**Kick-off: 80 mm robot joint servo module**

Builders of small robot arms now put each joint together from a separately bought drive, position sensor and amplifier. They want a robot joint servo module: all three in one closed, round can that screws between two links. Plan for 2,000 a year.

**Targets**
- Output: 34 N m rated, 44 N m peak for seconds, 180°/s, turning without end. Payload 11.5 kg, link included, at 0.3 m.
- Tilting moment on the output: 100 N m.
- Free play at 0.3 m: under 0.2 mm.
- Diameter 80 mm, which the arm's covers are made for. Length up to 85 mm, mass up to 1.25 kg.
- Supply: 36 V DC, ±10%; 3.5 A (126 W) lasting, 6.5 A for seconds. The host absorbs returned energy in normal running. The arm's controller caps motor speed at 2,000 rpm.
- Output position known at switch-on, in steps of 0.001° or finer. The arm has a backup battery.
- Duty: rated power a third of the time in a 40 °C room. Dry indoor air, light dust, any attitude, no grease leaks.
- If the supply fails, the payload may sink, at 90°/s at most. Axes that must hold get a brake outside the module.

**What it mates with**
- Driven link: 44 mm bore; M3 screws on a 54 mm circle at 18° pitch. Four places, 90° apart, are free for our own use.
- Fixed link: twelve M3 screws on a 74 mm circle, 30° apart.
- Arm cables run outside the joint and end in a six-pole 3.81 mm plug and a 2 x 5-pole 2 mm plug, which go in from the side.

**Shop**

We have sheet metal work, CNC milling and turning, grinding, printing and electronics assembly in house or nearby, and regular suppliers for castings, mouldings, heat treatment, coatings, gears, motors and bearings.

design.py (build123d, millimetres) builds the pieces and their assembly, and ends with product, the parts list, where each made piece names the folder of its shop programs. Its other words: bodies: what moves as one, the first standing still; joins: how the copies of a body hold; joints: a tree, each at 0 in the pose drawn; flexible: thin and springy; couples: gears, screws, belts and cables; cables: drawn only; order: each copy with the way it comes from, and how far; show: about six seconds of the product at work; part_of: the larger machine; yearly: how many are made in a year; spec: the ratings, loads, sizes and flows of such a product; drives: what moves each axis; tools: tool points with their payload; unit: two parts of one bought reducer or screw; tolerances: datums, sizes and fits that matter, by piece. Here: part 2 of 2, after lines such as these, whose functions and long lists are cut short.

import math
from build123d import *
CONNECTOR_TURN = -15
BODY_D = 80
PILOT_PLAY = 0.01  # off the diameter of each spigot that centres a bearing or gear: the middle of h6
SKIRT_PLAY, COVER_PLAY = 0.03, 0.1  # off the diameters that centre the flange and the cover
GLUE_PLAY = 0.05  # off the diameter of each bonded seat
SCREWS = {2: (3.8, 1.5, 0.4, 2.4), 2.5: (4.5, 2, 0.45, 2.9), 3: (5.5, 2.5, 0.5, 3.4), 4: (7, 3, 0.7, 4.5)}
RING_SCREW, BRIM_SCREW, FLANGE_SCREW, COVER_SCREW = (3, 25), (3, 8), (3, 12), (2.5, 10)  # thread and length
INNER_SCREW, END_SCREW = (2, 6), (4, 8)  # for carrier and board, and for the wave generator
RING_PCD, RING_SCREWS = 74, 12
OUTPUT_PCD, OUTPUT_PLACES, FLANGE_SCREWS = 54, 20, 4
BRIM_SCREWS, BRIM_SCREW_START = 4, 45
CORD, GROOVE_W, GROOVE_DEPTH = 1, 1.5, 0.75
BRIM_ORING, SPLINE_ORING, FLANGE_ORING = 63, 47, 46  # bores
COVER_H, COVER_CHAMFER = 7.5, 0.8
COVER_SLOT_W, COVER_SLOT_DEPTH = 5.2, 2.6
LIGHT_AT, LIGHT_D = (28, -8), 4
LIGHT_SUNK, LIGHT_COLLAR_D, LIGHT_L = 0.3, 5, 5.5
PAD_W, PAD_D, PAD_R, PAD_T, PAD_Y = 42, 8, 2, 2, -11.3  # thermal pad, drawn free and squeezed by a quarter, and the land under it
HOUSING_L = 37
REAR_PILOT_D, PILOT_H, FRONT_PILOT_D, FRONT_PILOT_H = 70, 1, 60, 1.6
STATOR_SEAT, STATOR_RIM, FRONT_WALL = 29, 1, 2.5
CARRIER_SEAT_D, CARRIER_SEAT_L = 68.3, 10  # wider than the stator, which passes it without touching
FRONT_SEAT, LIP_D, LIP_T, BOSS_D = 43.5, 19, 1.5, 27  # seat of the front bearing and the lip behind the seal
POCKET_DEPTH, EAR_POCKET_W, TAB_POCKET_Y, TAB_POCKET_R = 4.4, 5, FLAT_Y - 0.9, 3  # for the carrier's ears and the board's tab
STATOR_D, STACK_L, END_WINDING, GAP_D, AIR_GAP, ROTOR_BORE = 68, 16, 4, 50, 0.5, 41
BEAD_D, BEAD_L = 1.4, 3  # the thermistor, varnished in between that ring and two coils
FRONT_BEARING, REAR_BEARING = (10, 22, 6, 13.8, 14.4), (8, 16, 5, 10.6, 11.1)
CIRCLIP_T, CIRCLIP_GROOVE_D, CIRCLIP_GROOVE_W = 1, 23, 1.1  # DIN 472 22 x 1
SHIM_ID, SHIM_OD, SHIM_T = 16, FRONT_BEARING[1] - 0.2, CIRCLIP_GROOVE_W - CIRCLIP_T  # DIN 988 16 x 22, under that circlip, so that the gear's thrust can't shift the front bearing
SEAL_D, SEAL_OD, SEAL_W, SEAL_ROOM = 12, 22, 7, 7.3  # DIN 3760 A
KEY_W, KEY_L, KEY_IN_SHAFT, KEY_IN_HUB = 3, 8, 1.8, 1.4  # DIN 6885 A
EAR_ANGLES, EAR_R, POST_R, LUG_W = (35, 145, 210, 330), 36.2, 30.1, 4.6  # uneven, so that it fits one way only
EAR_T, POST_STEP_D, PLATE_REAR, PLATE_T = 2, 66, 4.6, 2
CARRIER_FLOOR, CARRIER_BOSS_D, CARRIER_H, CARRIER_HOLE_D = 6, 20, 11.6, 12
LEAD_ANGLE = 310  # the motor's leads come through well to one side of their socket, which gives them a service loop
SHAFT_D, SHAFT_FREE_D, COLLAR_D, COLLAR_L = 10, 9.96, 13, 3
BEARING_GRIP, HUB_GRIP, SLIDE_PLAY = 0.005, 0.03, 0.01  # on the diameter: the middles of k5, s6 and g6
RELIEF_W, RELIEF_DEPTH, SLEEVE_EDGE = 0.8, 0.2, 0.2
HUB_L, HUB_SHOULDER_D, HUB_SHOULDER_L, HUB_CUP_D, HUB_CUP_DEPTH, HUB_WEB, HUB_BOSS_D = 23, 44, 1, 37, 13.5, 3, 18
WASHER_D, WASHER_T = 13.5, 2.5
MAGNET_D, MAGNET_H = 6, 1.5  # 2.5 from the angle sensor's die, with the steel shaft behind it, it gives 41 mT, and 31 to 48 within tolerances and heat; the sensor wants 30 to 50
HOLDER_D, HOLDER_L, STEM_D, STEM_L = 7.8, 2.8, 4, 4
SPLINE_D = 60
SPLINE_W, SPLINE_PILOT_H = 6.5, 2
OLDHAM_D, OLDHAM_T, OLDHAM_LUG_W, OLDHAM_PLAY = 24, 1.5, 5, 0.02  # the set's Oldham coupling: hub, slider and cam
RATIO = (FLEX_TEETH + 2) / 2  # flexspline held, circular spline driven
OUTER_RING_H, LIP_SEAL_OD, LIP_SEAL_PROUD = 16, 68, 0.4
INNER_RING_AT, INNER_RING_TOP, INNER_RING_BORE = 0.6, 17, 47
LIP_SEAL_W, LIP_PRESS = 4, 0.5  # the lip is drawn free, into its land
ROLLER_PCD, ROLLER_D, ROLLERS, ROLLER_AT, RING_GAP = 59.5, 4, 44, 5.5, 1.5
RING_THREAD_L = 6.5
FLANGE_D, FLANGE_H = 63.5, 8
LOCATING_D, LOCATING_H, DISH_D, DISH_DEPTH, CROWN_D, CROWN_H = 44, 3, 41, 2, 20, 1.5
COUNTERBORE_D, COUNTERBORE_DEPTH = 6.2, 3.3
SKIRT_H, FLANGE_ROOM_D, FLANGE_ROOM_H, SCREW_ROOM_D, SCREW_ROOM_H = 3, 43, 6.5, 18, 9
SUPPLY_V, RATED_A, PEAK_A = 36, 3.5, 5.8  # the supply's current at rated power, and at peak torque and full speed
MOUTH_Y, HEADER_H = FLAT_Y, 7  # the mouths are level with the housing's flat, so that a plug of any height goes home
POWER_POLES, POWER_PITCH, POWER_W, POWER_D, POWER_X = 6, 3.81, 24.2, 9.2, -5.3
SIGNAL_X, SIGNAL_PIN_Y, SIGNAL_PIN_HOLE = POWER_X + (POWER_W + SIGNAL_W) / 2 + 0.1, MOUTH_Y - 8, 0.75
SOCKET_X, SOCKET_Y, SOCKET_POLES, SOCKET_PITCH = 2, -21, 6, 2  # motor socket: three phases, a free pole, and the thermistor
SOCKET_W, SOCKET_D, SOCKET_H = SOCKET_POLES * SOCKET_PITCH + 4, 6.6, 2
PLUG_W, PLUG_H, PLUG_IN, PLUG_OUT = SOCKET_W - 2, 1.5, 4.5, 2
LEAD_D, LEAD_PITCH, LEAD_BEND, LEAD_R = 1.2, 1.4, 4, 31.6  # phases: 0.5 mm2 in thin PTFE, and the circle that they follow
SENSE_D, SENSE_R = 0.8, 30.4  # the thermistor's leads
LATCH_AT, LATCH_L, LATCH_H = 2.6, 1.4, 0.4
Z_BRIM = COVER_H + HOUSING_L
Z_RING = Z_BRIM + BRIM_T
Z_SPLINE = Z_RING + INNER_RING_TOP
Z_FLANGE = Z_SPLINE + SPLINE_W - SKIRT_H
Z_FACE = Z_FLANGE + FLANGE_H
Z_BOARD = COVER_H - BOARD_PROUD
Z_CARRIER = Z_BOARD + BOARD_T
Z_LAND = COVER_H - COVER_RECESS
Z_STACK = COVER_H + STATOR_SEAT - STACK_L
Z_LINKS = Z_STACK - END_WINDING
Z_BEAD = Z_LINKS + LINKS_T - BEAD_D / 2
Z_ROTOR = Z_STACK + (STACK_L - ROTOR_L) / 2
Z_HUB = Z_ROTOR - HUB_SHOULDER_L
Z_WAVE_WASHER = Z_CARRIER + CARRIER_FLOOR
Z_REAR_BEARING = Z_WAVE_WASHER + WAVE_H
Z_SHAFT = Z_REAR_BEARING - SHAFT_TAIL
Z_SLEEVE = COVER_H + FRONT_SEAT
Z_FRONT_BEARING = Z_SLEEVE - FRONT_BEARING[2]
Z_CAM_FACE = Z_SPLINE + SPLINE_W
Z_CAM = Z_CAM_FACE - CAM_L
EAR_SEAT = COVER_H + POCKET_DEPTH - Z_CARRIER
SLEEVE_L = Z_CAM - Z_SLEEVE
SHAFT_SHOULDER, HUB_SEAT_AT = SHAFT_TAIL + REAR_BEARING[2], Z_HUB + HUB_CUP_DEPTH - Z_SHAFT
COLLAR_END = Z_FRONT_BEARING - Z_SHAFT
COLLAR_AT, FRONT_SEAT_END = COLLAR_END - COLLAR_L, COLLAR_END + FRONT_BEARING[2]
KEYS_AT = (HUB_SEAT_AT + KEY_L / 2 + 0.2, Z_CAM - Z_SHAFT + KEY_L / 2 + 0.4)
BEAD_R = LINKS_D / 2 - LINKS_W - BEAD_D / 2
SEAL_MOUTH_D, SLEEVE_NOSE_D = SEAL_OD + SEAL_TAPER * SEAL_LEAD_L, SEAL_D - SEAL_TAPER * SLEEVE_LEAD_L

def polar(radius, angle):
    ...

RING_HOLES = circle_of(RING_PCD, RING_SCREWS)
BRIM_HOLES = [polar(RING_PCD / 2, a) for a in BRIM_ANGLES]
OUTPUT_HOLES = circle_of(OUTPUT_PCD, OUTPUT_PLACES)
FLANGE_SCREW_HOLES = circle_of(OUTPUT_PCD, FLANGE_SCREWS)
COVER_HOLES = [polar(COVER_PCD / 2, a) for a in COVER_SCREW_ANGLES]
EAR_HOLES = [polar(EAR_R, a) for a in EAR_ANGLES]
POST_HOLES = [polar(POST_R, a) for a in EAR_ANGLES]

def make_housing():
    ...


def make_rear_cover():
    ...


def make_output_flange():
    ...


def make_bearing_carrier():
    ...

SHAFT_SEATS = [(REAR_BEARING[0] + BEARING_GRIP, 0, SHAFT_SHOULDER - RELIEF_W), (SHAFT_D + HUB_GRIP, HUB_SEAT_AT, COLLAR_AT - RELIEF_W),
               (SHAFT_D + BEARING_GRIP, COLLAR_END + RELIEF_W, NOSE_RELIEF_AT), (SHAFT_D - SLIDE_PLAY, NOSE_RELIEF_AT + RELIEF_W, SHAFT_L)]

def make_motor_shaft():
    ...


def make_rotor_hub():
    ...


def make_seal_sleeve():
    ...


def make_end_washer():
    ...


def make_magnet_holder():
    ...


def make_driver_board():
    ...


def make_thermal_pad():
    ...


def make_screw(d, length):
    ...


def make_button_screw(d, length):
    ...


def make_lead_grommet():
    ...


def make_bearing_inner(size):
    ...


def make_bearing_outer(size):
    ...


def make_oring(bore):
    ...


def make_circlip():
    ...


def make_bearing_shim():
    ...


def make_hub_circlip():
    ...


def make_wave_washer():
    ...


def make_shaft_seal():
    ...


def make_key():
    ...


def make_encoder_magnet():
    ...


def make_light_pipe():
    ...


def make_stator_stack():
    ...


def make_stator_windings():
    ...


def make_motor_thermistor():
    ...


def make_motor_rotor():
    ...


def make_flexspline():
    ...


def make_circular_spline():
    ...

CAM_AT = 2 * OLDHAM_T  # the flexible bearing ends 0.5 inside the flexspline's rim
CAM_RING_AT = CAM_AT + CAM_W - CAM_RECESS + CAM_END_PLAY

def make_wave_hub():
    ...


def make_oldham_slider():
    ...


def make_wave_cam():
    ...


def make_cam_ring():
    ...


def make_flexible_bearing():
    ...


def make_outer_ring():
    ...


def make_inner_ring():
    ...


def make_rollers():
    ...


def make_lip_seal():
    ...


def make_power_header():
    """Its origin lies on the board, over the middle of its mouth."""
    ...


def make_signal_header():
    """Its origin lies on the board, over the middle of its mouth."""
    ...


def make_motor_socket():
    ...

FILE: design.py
def make_motor_plug():
    with BuildPart() as plug:
        Box(PLUG_W, PLUG_IN, PLUG_H, align=(Align.CENTER, Align.MIN, Align.CENTER))
        Box(SOCKET_W - 1, PLUG_OUT, SOCKET_H - 0.2, align=(Align.CENTER, Align.MAX, Align.CENTER))
        with BuildSketch():  # a latch on each side
            with Locations((0, LATCH_AT)):
                Polygon((-PLUG_W / 2 - LATCH_H, 0), (PLUG_W / 2 + LATCH_H, 0), (PLUG_W / 2, LATCH_L), (-PLUG_W / 2, LATCH_L), align=None)
        extrude(amount=PLUG_H / 2 - 0.3, both=True)
        with Locations(*[(side * (PLUG_W / 2 - 0.8), PLUG_IN) for side in (-1, 1)]):
            Box(0.6, 2 * PLUG_IN, PLUG_H, mode=Mode.SUBTRACT)  # frees the latch arms
        with Locations((SOCKET_PITCH, PLUG_IN)):
            Box(0.5, 3.2, PLUG_H, mode=Mode.SUBTRACT)  # keyway
    return plug.part


def fixed(z, at=(0, 0), flip=False):
    """The place of a piece on the fixed side; flip: a screw that goes in from the rear."""
    return Rot(Z=CONNECTOR_TURN) * Location((*at, z), (180 * flip, 0, 0))


def point(x, y, z):
    return list((Rot(Z=CONNECTOR_TURN) * Pos(x, y, z)).position)


def copies(name, count):
    return [f"{name}-{k + 1}" for k in range(count)]


def threads(places, screw, start, end):
    return [{"male": False, "d": screw[0], "pitch": SCREWS[screw[0]][2], "from": [*at, start], "to": [*at, end]} for at in places]


def cap_screw(screw, finish="blackened steel"):
    return {"bought": f"ISO4762 M{screw[0]}x{screw[1]}", "finish": finish}


def fit(d, z, size, angle=270, **more):
    """A toleranced diameter, by a point on its skin."""
    return {"at": [*polar(d / 2, angle), z], "size": size, **more}


def level(d, z, place, angle=270):
    """A toleranced shoulder or end face, by a point on it."""
    return {"at": [*polar(d / 2, angle), z], "place": place}


def motor_lead(pole, radius, drop, end):
    """From the plug round the rim of the cover's room, drop below the plug, then forward through the slots of board and carrier to its end."""
    plug = Vector(SOCKET_X + (pole - (SOCKET_POLES - 1) / 2) * SOCKET_PITCH, SOCKET_Y - SOCKET_D / 2 - PLUG_OUT, Z_BOARD - SOCKET_H / 2)
    sweep = (radius ** 2 - plug.X ** 2 - plug.Y ** 2) / (2 * (radius + plug.X))  # the arc from the plug that touches the lead's circle
    centre, forward = plug + Vector(sweep, 0, 0), Vector(0, 0, 1)
    meets, rise = (math.degrees(math.atan2(at.Y, at.X)) % 360 for at in (centre, end))
    half_way, turn = (meets + 180) / 2, rise - math.degrees((LEAD_BEND + drop) / radius)
    way = [(plug, Vector(0, -1, 0)), (centre + Vector(*polar(sweep, half_way), -drop / 2), Vector(*polar(1, half_way + 90), -0.75 * drop / sweep)),
           *[(Vector(*polar(radius, angle), plug.Z - drop), Vector(polar(1, angle + 90))) for angle in (meets, turn)],
           (Vector(*polar(radius, rise), plug.Z + LEAD_BEND), forward), (end, forward)]
    return [["frame", point(*at), point(*heading.normalized())] for at, heading in way]


def lead_end(radius, aside, z):
    return Vector(*polar(radius, LEAD_ANGLE), z) + Vector(polar(aside, LEAD_ANGLE + 90))


PHASE_LEADS = [motor_lead(k, LEAD_R, (2 - k) * LEAD_PITCH, lead_end(LEAD_R, (1 - k) * LEAD_PITCH, Z_LINKS)) for k in range(3)]
SENSE_LEADS = [motor_lead(4 + k, SENSE_R, (1 - k) * LEAD_PITCH, lead_end(BEAD_R, (0.5 - k) * LEAD_PITCH, Z_BEAD - BEAD_D / 2)) for k in range(2)]

MOTOR = "frameless torque motor 68 x 16, bore 41, 0.9 N m, 36 V 100 W, 62 rpm/V, N42SH, with thermistor"
REDUCER = "strain wave reducer, high-torque hat component set 17, 50 to 1, 34 N m average, 44 N m peak, with Oldham coupling"
OUTPUT_BEARING = "sealed crossed roller bearing 47 x 80 x 17 for hat set 17, 10.4 kN, moment 124 N m"
ORANGE = "#c47a3c anodised aluminium"
FRONT, REAR = [0, 0, 1], [0, 0, -1]
WAVE_GENERATOR = [f"Wave generator {part}-1" for part in ("hub", "slider", "cam", "snap ring", "bearing")]

product = {
    "name": "Robot joint servo module",
    "yearly": 2000,
    "part_of": "robot arm",
    "pieces": {
        "Housing": {"folder": "housing", "material": "aluminium 6061-T6", "finish": ORANGE},
        "Rear cover": {"folder": "rear_cover", "material": "aluminium 6061-T6", "finish": ORANGE},
        "Output flange": {"folder": "output_flange", "material": "aluminium 7075-T6", "finish": "bright aluminium"},
        "Bearing carrier": {"folder": "bearing_carrier", "material": "aluminium 6061-T6", "finish": "aluminium"},
        "Motor shaft": {"folder": "motor_shaft", "material": "alloy steel 42CrMo4", "finish": "bright steel"},
        "Rotor hub": {"folder": "rotor_hub", "material": "aluminium 6061-T6", "finish": "aluminium"},
        "Seal sleeve": {"folder": "seal_sleeve", "material": "bearing steel 100Cr6", "finish": "bright steel"},
        "End washer": {"folder": "end_washer", "material": "alloy steel 42CrMo4", "finish": "bright steel"},
        "Magnet holder": {"folder": "magnet_holder", "material": "brass C360", "finish": "brass"},
        "Driver board": {"folder": "driver_board", "material": "FR4", "finish": "green"},  # lacquered after soldering, with its contacts masked
        "Thermal pad": {"folder": "thermal_pad", "material": "silicone", "finish": "light blue rubber"},  # a very soft, ceramic-filled gap filler
        "Motor stator": {"bought": MOTOR, "material": "laminated silicon steel", "finish": "steel", "grams": 127},
        "Motor windings": {"bought": MOTOR, "material": "copper", "finish": "copper", "grams": 82},
        "Motor thermistor": {"bought": MOTOR, "material": "glass", "finish": "black plastic", "grams": 0.01},  # 10k NTC
        "Motor rotor": {"bought": MOTOR, "material": "steel ring with neodymium magnets", "finish": "nickel", "grams": 69},
        "Flexspline": {"bought": REDUCER, "material": "alloy steel", "finish": "bright steel", "grams": 55},
        "Circular spline": {"bought": REDUCER, "material": "ductile iron", "finish": "dark grey steel", "grams": 54},
        "Wave generator hub": {"bought": REDUCER, "material": "alloy steel", "finish": "bright steel", "grams": 12},
        "Wave generator slider": {"bought": REDUCER, "material": "alloy steel", "finish": "dark grey steel", "grams": 3},
        "Wave generator cam": {"bought": REDUCER, "material": "alloy steel", "finish": "bright steel", "grams": 19},
        "Wave generator snap ring": {"bought": REDUCER, "material": "spring steel", "finish": "blackened spring steel", "grams": 1},
        "Wave generator bearing": {"bought": REDUCER, "material": "bearing steel", "finish": "bright steel", "grams": 16},
        "Output bearing outer ring": {"bought": OUTPUT_BEARING, "material": "bearing steel", "finish": "steel", "grams": 215,
                                      "threads": threads(BRIM_HOLES, BRIM_SCREW, 0, RING_THREAD_L)},
        "Output bearing inner ring": {"bought": OUTPUT_BEARING, "material": "bearing steel", "finish": "dark grey steel", "grams": 115,
                                      "threads": threads(OUTPUT_HOLES, FLANGE_SCREW, INNER_RING_TOP, INNER_RING_TOP - RING_THREAD_L)},
        "Output bearing rollers": {"bought": OUTPUT_BEARING, "material": "bearing steel", "finish": "bright steel", "grams": 17},
        "Output bearing seal": {"bought": OUTPUT_BEARING, "material": "rubber FKM", "finish": "#3c1712 rubber", "grams": 4},
        "Front bearing inner": {"bought": "BEARING 6900"},  # both bearings are shielded and greased for life
        "Front bearing outer": {"bought": "BEARING 6900"},
        "Rear bearing inner": {"bought": "BEARING 688"},
        "Rear bearing outer": {"bought": "BEARING 688"},
        "Circlip": {"bought": "bore circlip DIN 472 22 x 1, groove 23 x 1.1", "material": "spring steel", "finish": "blackened spring steel", "grams": 1, "flexible": True},
        "Bearing shim": {"bought": "shim ring 16 x 22 x 0.1, steel, DIN 988", "material": "steel strip, cold rolled", "finish": "steel", "grams": 0.14},
        "Hub circlip": {"bought": "shaft circlip DIN 471 10 x 1, groove 9.6 x 1.1", "material": "spring steel", "finish": "blackened spring steel", "grams": 0.4, "flexible": True},
        "Wave washer": {"bought": "wave spring washer for bearing 625, 15.6 x 12.8 x 0.2, 20 N", "material": "spring steel", "finish": "bright steel", "grams": 0.1, "flexible": True},
        "Shaft seal": {"bought": "rotary shaft seal 12 x 22 x 7, type A, nbr", "material": "rubber", "finish": "black rubber", "grams": 4.1},
        "Key": {"bought": "parallel key DIN6885 A 3 x 3 x 8, steel C45", "material": "steel C45", "finish": "bright steel", "grams": 0.5},
        "Lead grommet": {"bought": "open edge grommet for a 10 mm slot, 2 mm panel", "material": "silicone", "finish": "black rubber", "grams": 0.2},
        "Brim O-ring": {"bought": f"ORING {BRIM_ORING}x{CORD}", "material": "rubber NBR"},
        "Spline O-ring": {"bought": f"ORING {SPLINE_ORING}x{CORD}", "material": "rubber NBR"},
        "Flange O-ring": {"bought": f"ORING {FLANGE_ORING}x{CORD}", "material": "rubber NBR"},
        "Encoder magnet": {"bought": f"MAGNET {MAGNET_D}x{MAGNET_H}"},  # magnetised across its diameter
        "Light pipe": {"bought": "light pipe 4 x 5.5, rear mounting", "material": "PC", "finish": "#9a7468 plastic", "grams": 0.1},
        "Power header": {"bought": "pluggable terminal block header, 6 poles, 3.81 mm, side entry, 8 A", "material": "PA6", "finish": "#7fc98f plastic", "grams": 2},
        "Signal header": {"bought": "wire-to-board header, 2 x 5 poles, 2 mm, side entry", "material": "PA6", "finish": "#f2eee2 plastic", "grams": 0.8},
        "Motor socket": {"bought": "Pico-Lock 2.0 socket, 6 poles, 6.5 A", "material": "PA6", "finish": "black plastic", "grams": 0.4},
        "Motor plug": {"bought": "Pico-Lock 2.0 keyed plug, 6 poles, 6.5 A", "material": "PA6", "finish": "white plastic", "grams": 0.3},
        "Ring screw, thread lock": cap_screw(RING_SCREW),
        "Brim screw, thread lock": cap_screw(BRIM_SCREW),
        "Flange screw, thread lock": cap_screw(FLANGE_SCREW),
        "Cover screw, thread lock": cap_screw(COVER_SCREW, "stainless steel"),
        "Carrier screw, thread lock": cap_screw(INNER_SCREW),
        "Board screw, thread lock": cap_screw(INNER_SCREW),
        "End screw, thread lock": {"bought": f"ISO7380 M{END_SCREW[0]}x{END_SCREW[1]}", "finish": "blackened steel"},
    },
    # Rollers and balls circle at their own speed, and the outer race on the cam flexes with the flexspline but doesn't turn
    "bodies": {
        "frame": ["Housing-1"],
        "output": ["Output flange-1", "Circular spline-1", "Output bearing inner ring-1", "Output bearing rollers-1", "Spline O-ring-1", "Flange O-ring-1",
                   *copies("Flange screw, thread lock", FLANGE_SCREWS)],
        "rotor": ["Motor shaft-1", "Rotor hub-1", "Hub circlip-1", "Motor rotor-1", "Key-1", "Key-2", "Front bearing inner-1", "Rear bearing inner-1", "Seal sleeve-1",
                  *WAVE_GENERATOR, "End washer-1", "End screw, thread lock-1", "Magnet holder-1", "Encoder magnet-1"],
    },
    "joins": [
        ["Motor stator-1", "Housing-1", "glue"], ["Motor rotor-1", "Rotor hub-1", "glue"], ["Rotor hub-1", "Motor shaft-1", "press"],
        ["Rear bearing inner-1", "Motor shaft-1", "press"], ["Front bearing inner-1", "Motor shaft-1", "press"], ["Shaft seal-1", "Housing-1", "press"],
        ["Magnet holder-1", "Motor shaft-1", "glue"], ["Encoder magnet-1", "Magnet holder-1", "glue"],
        ["Light pipe-1", "Rear cover-1", "glue"], ["Motor plug-1", "Motor socket-1", "snap"],
        ["Thermal pad-1", "Rear cover-1", "glue"],  # it clings by its own tack until the board squeezes it
        ["Power header-1", "Driver board-1", "solder"], ["Signal header-1", "Driver board-1", "solder"], ["Motor socket-1", "Driver board-1", "solder"],
        ["End screw, thread lock-1", "Motor shaft-1", "glue"],  # thread lock, which a key undoes
    ],
    "joints": [
        {"name": "J1", "type": "hinge", "on": "frame", "moves": "output", "at": [0, 0, Z_RING + ROLLER_AT], "axis": FRONT},
        {"name": "motor", "type": "hinge", "on": "frame", "moves": "rotor", "at": [0, 0, Z_FRONT_BEARING], "axis": FRONT},
    ],
    "couples": [{"follows": "motor", "drive": "J1", "ratio": RATIO, "between": ["Wave generator bearing-1", "Circular spline-1"], "unit": True}],
    # The winding makes 16 V peak between two leads per 1000 rpm, which is 0.19 N m per A rms, and has 0.65 ohm between two leads when hot.
    #   At 80% efficiency the rated torque takes 0.83 N m and 4.4 A, the peak 1.08 N m and 5.7 A. The peak at 30 rpm needs 29.5 V of the 30.8 V
    #   that the bridges give on a supply 10% low; 2000 rpm without load need 32.3 V of the 34.2 V that they give on 36 V.
    # The rated 3.5 A carry 34 N m up to 24 rpm; 34 N m at 30 rpm draw 4.3 A, and 44 N m at 30 rpm 5.8 A, for seconds.
    # At rated power 41 W become heat. The bare can sheds 0.4 W/K, and aluminium links with 0.1 m2 of surface, bolted to ring and flange, add 0.7 W/K:
    #   at 60 C in a 40 C room that is 22 W, or rated power for half of the time.
    "drives": [{"joint": "J1", "by": ["Motor stator-1", "Motor rotor-1"], "rated": 34, "peak": 44, "speed": 180, "brake": False}],
    # The payload, with its link, is what the rated torque holds at 0.3 m; peak torque and peak current lift it to speed in 0.4 s. No link is drawn
    "tools": [{"on": "Output flange-1", "at": [0, 0, Z_FACE + LOCATING_H - DISH_DEPTH + CROWN_H], "payload_kg": 11.5}],
    # Rails: 36 V from the host at the power header, 3.5 A rated and 5.8 A for seconds, through a 5 A fuse and a MOSFET that blocks a reversed supply;
    #   the arm's common supply gives 10 A or more into a fault, which opens that fuse. 10 V 0.3 A from the step-down converter, for the gate drivers;
    #   3.3 V 0.1 A from the regulator, which 5Vin at the signal header can also feed; the backup rail from BAT+ at the signal header.
    # Motor: three MOSFET half bridges, 4.4 A rated and 5.7 A peak, by the three thick leads below and the 6.5 A plug.
    # Encoder: a 15-bit angle sensor on the board, facing the magnet; two latches and a counter beside it keep the turns on the backup rail; no cable.
    # Thermistors: one in the windings, by the two thin leads below and the same plug, and one on the board, which follows the can.
    #   Each has an input of the controller, which takes the current back from 110 C in the windings or 85 C on the board.
    #   From 60 C on the board it slows the arm, so that the can burns no hand.
    # Stop: the host's button cuts the 36 V. There is no holding brake or fan. Under 21 V or over 41 V the controller, fed by the turning motor, brakes
    #   within 0.2 s at the rated torque's current, which spares the gear, and adds field current so that the windings take the energy; then it shorts them.
    #   Under 8 V or over 43 V a comparator shorts them too. A falling load feeds the board through the body diodes, and sinks at 60 degrees a second at most.
    # In normal running a load that is lowered feeds the supply, which the host keeps under 41 V.
    "cables": [*[{"d": LEAD_D, "finish": f"{colour} plastic", "through": way} for way, colour in zip(PHASE_LEADS, ("yellow", "red", "blue"))],
               *[{"d": SENSE_D, "finish": "white plastic", "through": way} for way in SENSE_LEADS]],
    "order": [
        {"put": ["Housing-1"]},
        {"put": ["Front bearing outer-1", "Front bearing inner-1"], "from": REAR, "travel": 48},
        {"put": ["Bearing shim-1"], "from": REAR, "travel": 43},  # the thickest of 0.1 to 0.3, in steps of 0.05, that lets the circlip into its groove
        {"put": ["Circlip-1"], "from": REAR, "travel": 43},
        {"put": ["Motor stator-1", "Motor windings-1", "Motor thermistor-1"], "from": REAR, "travel": 38},  # its rib in the keyway, into epoxy laid in the seat's grooves
        {"group": "rotor", "steps": [
            {"put": ["Motor shaft-1"]},
            {"put": ["Key-1"], "from": [1, 0, 0], "travel": 8},
            {"put": ["Rotor hub-1"], "from": REAR, "travel": 31},
            {"put": ["Hub circlip-1"], "from": REAR, "travel": 21},
            {"put": ["Motor rotor-1"], "from": FRONT, "travel": 53},
            {"put": ["Rear bearing inner-1", "Rear bearing outer-1"], "from": REAR, "travel": 10},
            {"put": ["Magnet holder-1"], "from": REAR, "travel": 8},
            {"put": ["Encoder magnet-1"], "from": REAR, "travel": 6}]},
        {"put": ["@rotor"], "from": REAR, "travel": 68},  # in a film sleeve, against the pull of the magnets; a tube backs the front bearing's inner ring
        {"group": "carrier", "steps": [
            {"put": ["Bearing carrier-1"]},
            {"put": ["Lead grommet-1"], "from": point(*polar(1, LEAD_ANGLE), 0), "travel": 10},
            {"put": ["Wave washer-1"], "from": FRONT, "travel": 8}]},  # in a dab of grease
        {"put": ["@carrier"], "from": REAR, "travel": 18},  # the leads lie out over the housing's rim with their plug, and the open slot passes along them
        {"put": copies("Carrier screw, thread lock", len(EAR_HOLES)), "from": REAR, "travel": 12},
        {"put": ["Seal sleeve-1"], "from": FRONT, "travel": 22},
        {"put": ["Shaft seal-1"], "from": FRONT, "travel": 20},
        {"put": ["Key-2"], "from": [1, 0, 0], "travel": 8},
        {"put": ["Brim O-ring-1"], "from": FRONT, "travel": 35},
        {"group": "reducer", "steps": [
            {"put": ["Output bearing outer ring-1", "Output bearing inner ring-1", "Output bearing rollers-1", "Output bearing seal-1"]},
            {"put": ["Brim O-ring-2"], "from": REAR, "travel": 5},
            {"put": ["Flexspline-1"], "from": REAR, "travel": 28},
            {"put": copies("Brim screw, thread lock", BRIM_SCREWS), "from": REAR, "travel": 10}]},
        {"put": ["@reducer"], "from": FRONT, "travel": 38},  # with 8 g of grease, which isn't drawn
        {"put": copies("Ring screw, thread lock", RING_SCREWS), "from": FRONT, "travel": 28},  # 2 N m, crosswise; the pilot alone centres the gear, also when they are refitted
        {"put": ["Spline O-ring-1"], "from": FRONT, "travel": 10},
        {"put": ["Circular spline-1"], "from": FRONT, "travel": 15},  # over the flexspline while that is still round
        {"put": WAVE_GENERATOR, "from": FRONT, "travel": 12},  # last, into the toothed end, turning slowly; the teeth must then mesh alike at both lobes
        {"put": ["End washer-1"], "from": FRONT, "travel": 5},
        {"put": ["End screw, thread lock-1"], "from": FRONT, "travel": 10},  # 2 N m, against a pin spanner in the cam's holes
        {"group": "flange", "steps": [{"put": ["Output flange-1"]}, {"put": ["Flange O-ring-1"], "from": REAR, "travel": 6}]},
        {"put": ["@flange"], "from": FRONT, "travel": 12},
        {"put": copies("Flange screw, thread lock", FLANGE_SCREWS), "from": FRONT, "travel": 20},
        {"group": "board", "steps": [{"put": ["Driver board-1"]}, *[{"put": [part], "from": REAR, "travel": 8} for part in ("Motor socket-1", "Power header-1", "Signal header-1")]]},
        {"put": ["@board"], "from": REAR, "travel": 8},
        {"put": copies("Board screw, thread lock", len(POST_HOLES)), "from": REAR, "travel": 14},
        {"put": ["Motor plug-1"], "path": [point(0, -PLUG_IN - 0.3, 0), [0, 0, -10]]},
        {"group": "cover", "steps": [{"put": ["Rear cover-1"]}, {"put": ["Thermal pad-1", "Light pipe-1"], "from": FRONT, "travel": 10}]},
        {"put": ["@cover"], "from": REAR, "travel": 12},
        {"put": copies("Cover screw, thread lock", len(COVER_HOLES)), "from": REAR, "travel": 14},
    ],
    # Spigots and seats are drawn at the middle of their fits, so their bands lie evenly about the drawn size.
    "tolerances": {
        "Housing": {"general": "ISO 2768-mK", "datums": [[*polar(RING_PCD / 2, 15), HOUSING_L], [*polar(FRONT_BEARING[1] / 2, 270), FRONT_SEAT - 3]], "features": [
            fit(FRONT_BEARING[1], FRONT_SEAT - 3, "H7", ra=0.8), fit(FRONT_PILOT_D - PILOT_PLAY, HOUSING_L + FRONT_PILOT_H / 2, "js6", position=0.03),
            fit(CARRIER_SEAT_D, CARRIER_SEAT_L - 3, "H7", position=0.02), fit(STATOR_D, STATOR_SEAT - 1.5, "H7", position=0.03),
            fit(SEAL_OD, FRONT_SEAT + LIP_T + SEAL_W / 2, "H8", position=0.05, ra=1.6), fit(REAR_PILOT_D - COVER_PLAY, -PILOT_H / 3, "js8"),
            level((LIP_D + FRONT_BEARING[1]) / 2, FRONT_SEAT, 0.05), level(2 * EAR_R + INNER_SCREW[0] + 1, POCKET_DEPTH, 0.05, EAR_ANGLES[0]),
            level((FRONT_BEARING[1] + CIRCLIP_GROOVE_D) / 2, FRONT_SEAT - FRONT_BEARING[2] - CIRCLIP_GROOVE_W, 0.05), level(STATOR_D - STATOR_RIM, STATOR_SEAT, 0.1)]},
        "Bearing carrier": {"general": "ISO 2768-mK",
                            "datums": [[*polar(EAR_R + INNER_SCREW[0] - 0.2, EAR_ANGLES[0]), EAR_SEAT], [*polar((CARRIER_SEAT_D - PILOT_PLAY) / 2, 270), PLATE_REAR + PLATE_T / 2]], "features": [
            fit(CARRIER_SEAT_D - PILOT_PLAY, PLATE_REAR + PLATE_T / 2, "js6"), fit(REAR_BEARING[1], CARRIER_FLOOR + 3, "H7", position=0.02, ra=0.8),
            level((CARRIER_HOLE_D + REAR_BEARING[1]) / 2, CARRIER_FLOOR, 0.05), level(2 * POST_R - INNER_SCREW[0] - 1, 0, 0.05, EAR_ANGLES[0])]},
        "Motor shaft": {"general": "ISO 2768-mK",
                        "datums": [[0, -(SHAFT_D + COLLAR_D) / 4, COLLAR_END], [0, -(SHAFT_D + BEARING_GRIP) / 2, FRONT_SEAT_END - 2]], "features": [
            *[fit(d, (start + end) / 2, size, position=0.01, ra=0.4) for (d, start, end), size in zip(SHAFT_SEATS, ("js5", "js6", "js5", "js6"))],
            level((REAR_BEARING[0] + SHAFT_FREE_D) / 2, SHAFT_SHOULDER, 0.05), level((STEM_D + REAR_BEARING[0]) / 2, 0, 0.05),
            *[{"at": [SHAFT_D / 2 - KEY_IN_SHAFT / 2, side * KEY_W / 2, at], "place": 0.02} for at in KEYS_AT for side in (-1, 1)]]},
        "Rotor hub": {"general": "ISO 2768-mK", "features": [
            fit(SHAFT_D, (HUB_CUP_DEPTH + HUB_L) / 2, "H7"), fit(ROTOR_BORE - GLUE_PLAY, HUB_CUP_DEPTH / 2, "js7", position=0.03),
            level((SHAFT_D + HUB_BOSS_D) / 2, HUB_L, 0.03), level((SHAFT_D + HUB_BOSS_D) / 2, HUB_CUP_DEPTH, 0.03)]},
        "Seal sleeve": {"general": "ISO 2768-mK", "features": [
            fit(SHAFT_D, SLEEVE_L / 2, "H6"), fit(SEAL_D, SLEEVE_L / 2, "h8", position=0.02, ra=0.4),
            *[level((SHAFT_D + SLEEVE_NOSE_D) / 2 + SLEEVE_EDGE, z, 0.02) for z in (0, SLEEVE_L)]]},
        "Magnet holder": {"general": "ISO 2768-fK", "features": [
            fit(STEM_D - GLUE_PLAY, HOLDER_L + STEM_L / 2, "js8"), fit(MAGNET_D + GLUE_PLAY, MAGNET_H / 2, "H8", position=0.05),
            level((STEM_D + HOLDER_D) / 2, HOLDER_L, 0.03), level(MAGNET_D / 2, MAGNET_H, 0.03)]},
        "Rear cover": {"general": "ISO 2768-mK", "features": [fit(REAR_PILOT_D, COVER_H - PILOT_H, "H8"), {"at": [0, PAD_Y, Z_LAND], "place": 0.05}]},
        "Output flange": {"general": "ISO 2768-mK", "features": [fit(SPLINE_D, SKIRT_H / 2, "H7"), fit(LOCATING_D, FLANGE_H + LOCATING_H / 2, "h7", position=0.05)]},
    },
    "show": [{"move": {"J1": 90}, "seconds": 1.2}, {"move": {"J1": -90}, "seconds": 1.8}, {"move": {"J1": 360}, "seconds": 3, "steady": True}],
    "spec": {"grams": 1180, "size": [BODY_D, BODY_D, Z_FACE + LOCATING_H], "volts": SUPPLY_V, "watts": SUPPLY_V * RATED_A, "rpm": 2000,
             "mates": [["Output flange-1", f"PCD {OUTPUT_PCD}"]], "loads": [{"joint": "J1", "newton_metres": 44}]},
}

if __name__ == "__main__":
    ring_screw, brim_screw, flange_screw, cover_screw, inner_screw = (make_screw(*s) for s in (RING_SCREW, BRIM_SCREW, FLANGE_SCREW, COVER_SCREW, INNER_SCREW))
    key, brim_oring, oring_centre = make_key(), make_oring(BRIM_ORING), GROOVE_DEPTH / 2
    assembly = Compound(children=[
        fixed(COVER_H) * make_housing(),  # Housing-1
        fixed(0) * make_rear_cover(),  # Rear cover-1
        *[fixed(COVER_SLOT_DEPTH, at, True) * cover_screw for at in COVER_HOLES],  # Cover screw, thread lock
        fixed(Z_LAND, (0, PAD_Y)) * make_thermal_pad(),  # Thermal pad-1
        fixed(LIGHT_SUNK, LIGHT_AT) * make_light_pipe(),  # Light pipe-1
        fixed(Z_BOARD) * make_driver_board(),  # Driver board-1
        fixed(Z_BOARD, (POWER_X, MOUTH_Y)) * make_power_header(),  # Power header-1
        fixed(Z_BOARD, (SIGNAL_X, MOUTH_Y)) * make_signal_header(),  # Signal header-1
        fixed(Z_BOARD, (SOCKET_X, SOCKET_Y)) * make_motor_socket(),  # Motor socket-1
        fixed(Z_BOARD - SOCKET_H / 2, (SOCKET_X, SOCKET_Y - SOCKET_D / 2)) * make_motor_plug(),  # Motor plug-1
        *[fixed(Z_BOARD, at, True) * inner_screw for at in POST_HOLES],  # Board screw, thread lock
        fixed(Z_CARRIER) * make_bearing_carrier(),  # Bearing carrier-1
        fixed(Z_CARRIER + PLATE_REAR) * make_lead_grommet(),  # Lead grommet-1
        *[fixed(Z_CARRIER + EAR_SEAT - EAR_T, at, True) * inner_screw for at in EAR_HOLES],  # Carrier screw, thread lock
        fixed(Z_WAVE_WASHER) * make_wave_washer(),  # Wave washer-1
        Pos(Z=Z_REAR_BEARING) * make_bearing_outer(REAR_BEARING),  # Rear bearing outer-1
        Pos(Z=Z_REAR_BEARING) * make_bearing_inner(REAR_BEARING),  # Rear bearing inner-1
        fixed(Z_STACK) * make_stator_stack(),  # Motor stator-1
        fixed(Z_STACK) * make_stator_windings(),  # Motor windings-1
        fixed(Z_BEAD, polar(BEAD_R, LEAD_ANGLE)) * Rot(Z=LEAD_ANGLE) * make_motor_thermistor(),  # Motor thermistor-1
        Pos(Z=Z_ROTOR) * make_motor_rotor(),  # Motor rotor-1
        Pos(Z=Z_HUB) * make_rotor_hub(),  # Rotor hub-1
        Pos(Z=Z_SHAFT + HUB_SEAT_AT - CIRCLIP_T) * make_hub_circlip(),  # Hub circlip-1
        Pos(Z=Z_SHAFT) * make_motor_shaft(),  # Motor shaft-1
        *[Pos(SHAFT_D / 2 - KEY_IN_SHAFT, 0, Z_SHAFT + at) * key for at in KEYS_AT],  # Key
        Pos(Z=Z_SHAFT - HOLDER_L) * make_magnet_holder(),  # Magnet holder-1
        Pos(Z=Z_SHAFT - HOLDER_L) * make_encoder_magnet(),  # Encoder magnet-1
        fixed(Z_FRONT_BEARING - SHIM_T - CIRCLIP_T) * make_circlip(),  # Circlip-1
        Pos(Z=Z_FRONT_BEARING - SHIM_T) * make_bearing_shim(),  # Bearing shim-1
        Pos(Z=Z_FRONT_BEARING) * make_bearing_outer(FRONT_BEARING),  # Front bearing outer-1
        Pos(Z=Z_FRONT_BEARING) * make_bearing_inner(FRONT_BEARING),  # Front bearing inner-1

        Pos(Z=Z_SLEEVE) * make_seal_sleeve(),  # Seal sleeve-1
        Pos(Z=Z_SLEEVE + LIP_T) * make_shaft_seal(),  # Shaft seal-1
        Pos(Z=Z_CAM) * make_wave_hub(),  # Wave generator hub-1
        Pos(Z=Z_CAM + OLDHAM_T) * make_oldham_slider(),  # Wave generator slider-1
        Pos(Z=Z_CAM + CAM_AT) * make_wave_cam(),  # Wave generator cam-1
        Pos(Z=Z_CAM + CAM_RING_AT) * make_cam_ring(),  # Wave generator snap ring-1
        Pos(Z=Z_CAM + CAM_AT) * make_flexible_bearing(),  # Wave generator bearing-1
        Pos(Z=Z_CAM_FACE) * make_end_washer(),  # End washer-1
        Pos(Z=Z_CAM_FACE + WASHER_T) * make_button_screw(*END_SCREW),  # End screw, thread lock-1
        *[Pos(Z=z) * brim_oring for z in (Z_BRIM - oring_centre, Z_RING + oring_centre)],  # Brim O-ring
        fixed(Z_BRIM) * make_flexspline(),  # Flexspline-1
        *[fixed(Z_BRIM, at, True) * brim_screw for at in BRIM_HOLES],  # Brim screw, thread lock
        fixed(Z_RING) * make_outer_ring(),  # Output bearing outer ring-1
        Pos(Z=Z_RING) * make_inner_ring(),  # Output bearing inner ring-1
        Pos(Z=Z_RING + ROLLER_AT) * make_rollers(),  # Output bearing rollers-1
        Pos(Z=Z_RING + OUTER_RING_H + LIP_SEAL_PROUD - LIP_SEAL_W) * make_lip_seal(),  # Output bearing seal-1
        *[fixed(Z_RING + OUTER_RING_H, at) * ring_screw for at in RING_HOLES],  # Ring screw, thread lock
        Pos(Z=Z_SPLINE - oring_centre) * make_oring(SPLINE_ORING),  # Spline O-ring-1
        Pos(Z=Z_SPLINE) * make_circular_spline(),  # Circular spline-1
        Pos(Z=Z_SPLINE + SPLINE_W + oring_centre) * make_oring(FLANGE_ORING),  # Flange O-ring-1
        Pos(Z=Z_FLANGE) * make_output_flange(),  # Output flange-1
        *[Pos(*at, Z_FACE - COUNTERBORE_DEPTH) * flange_screw for at in FLANGE_SCREW_HOLES],  # Flange screw, thread lock
    ])
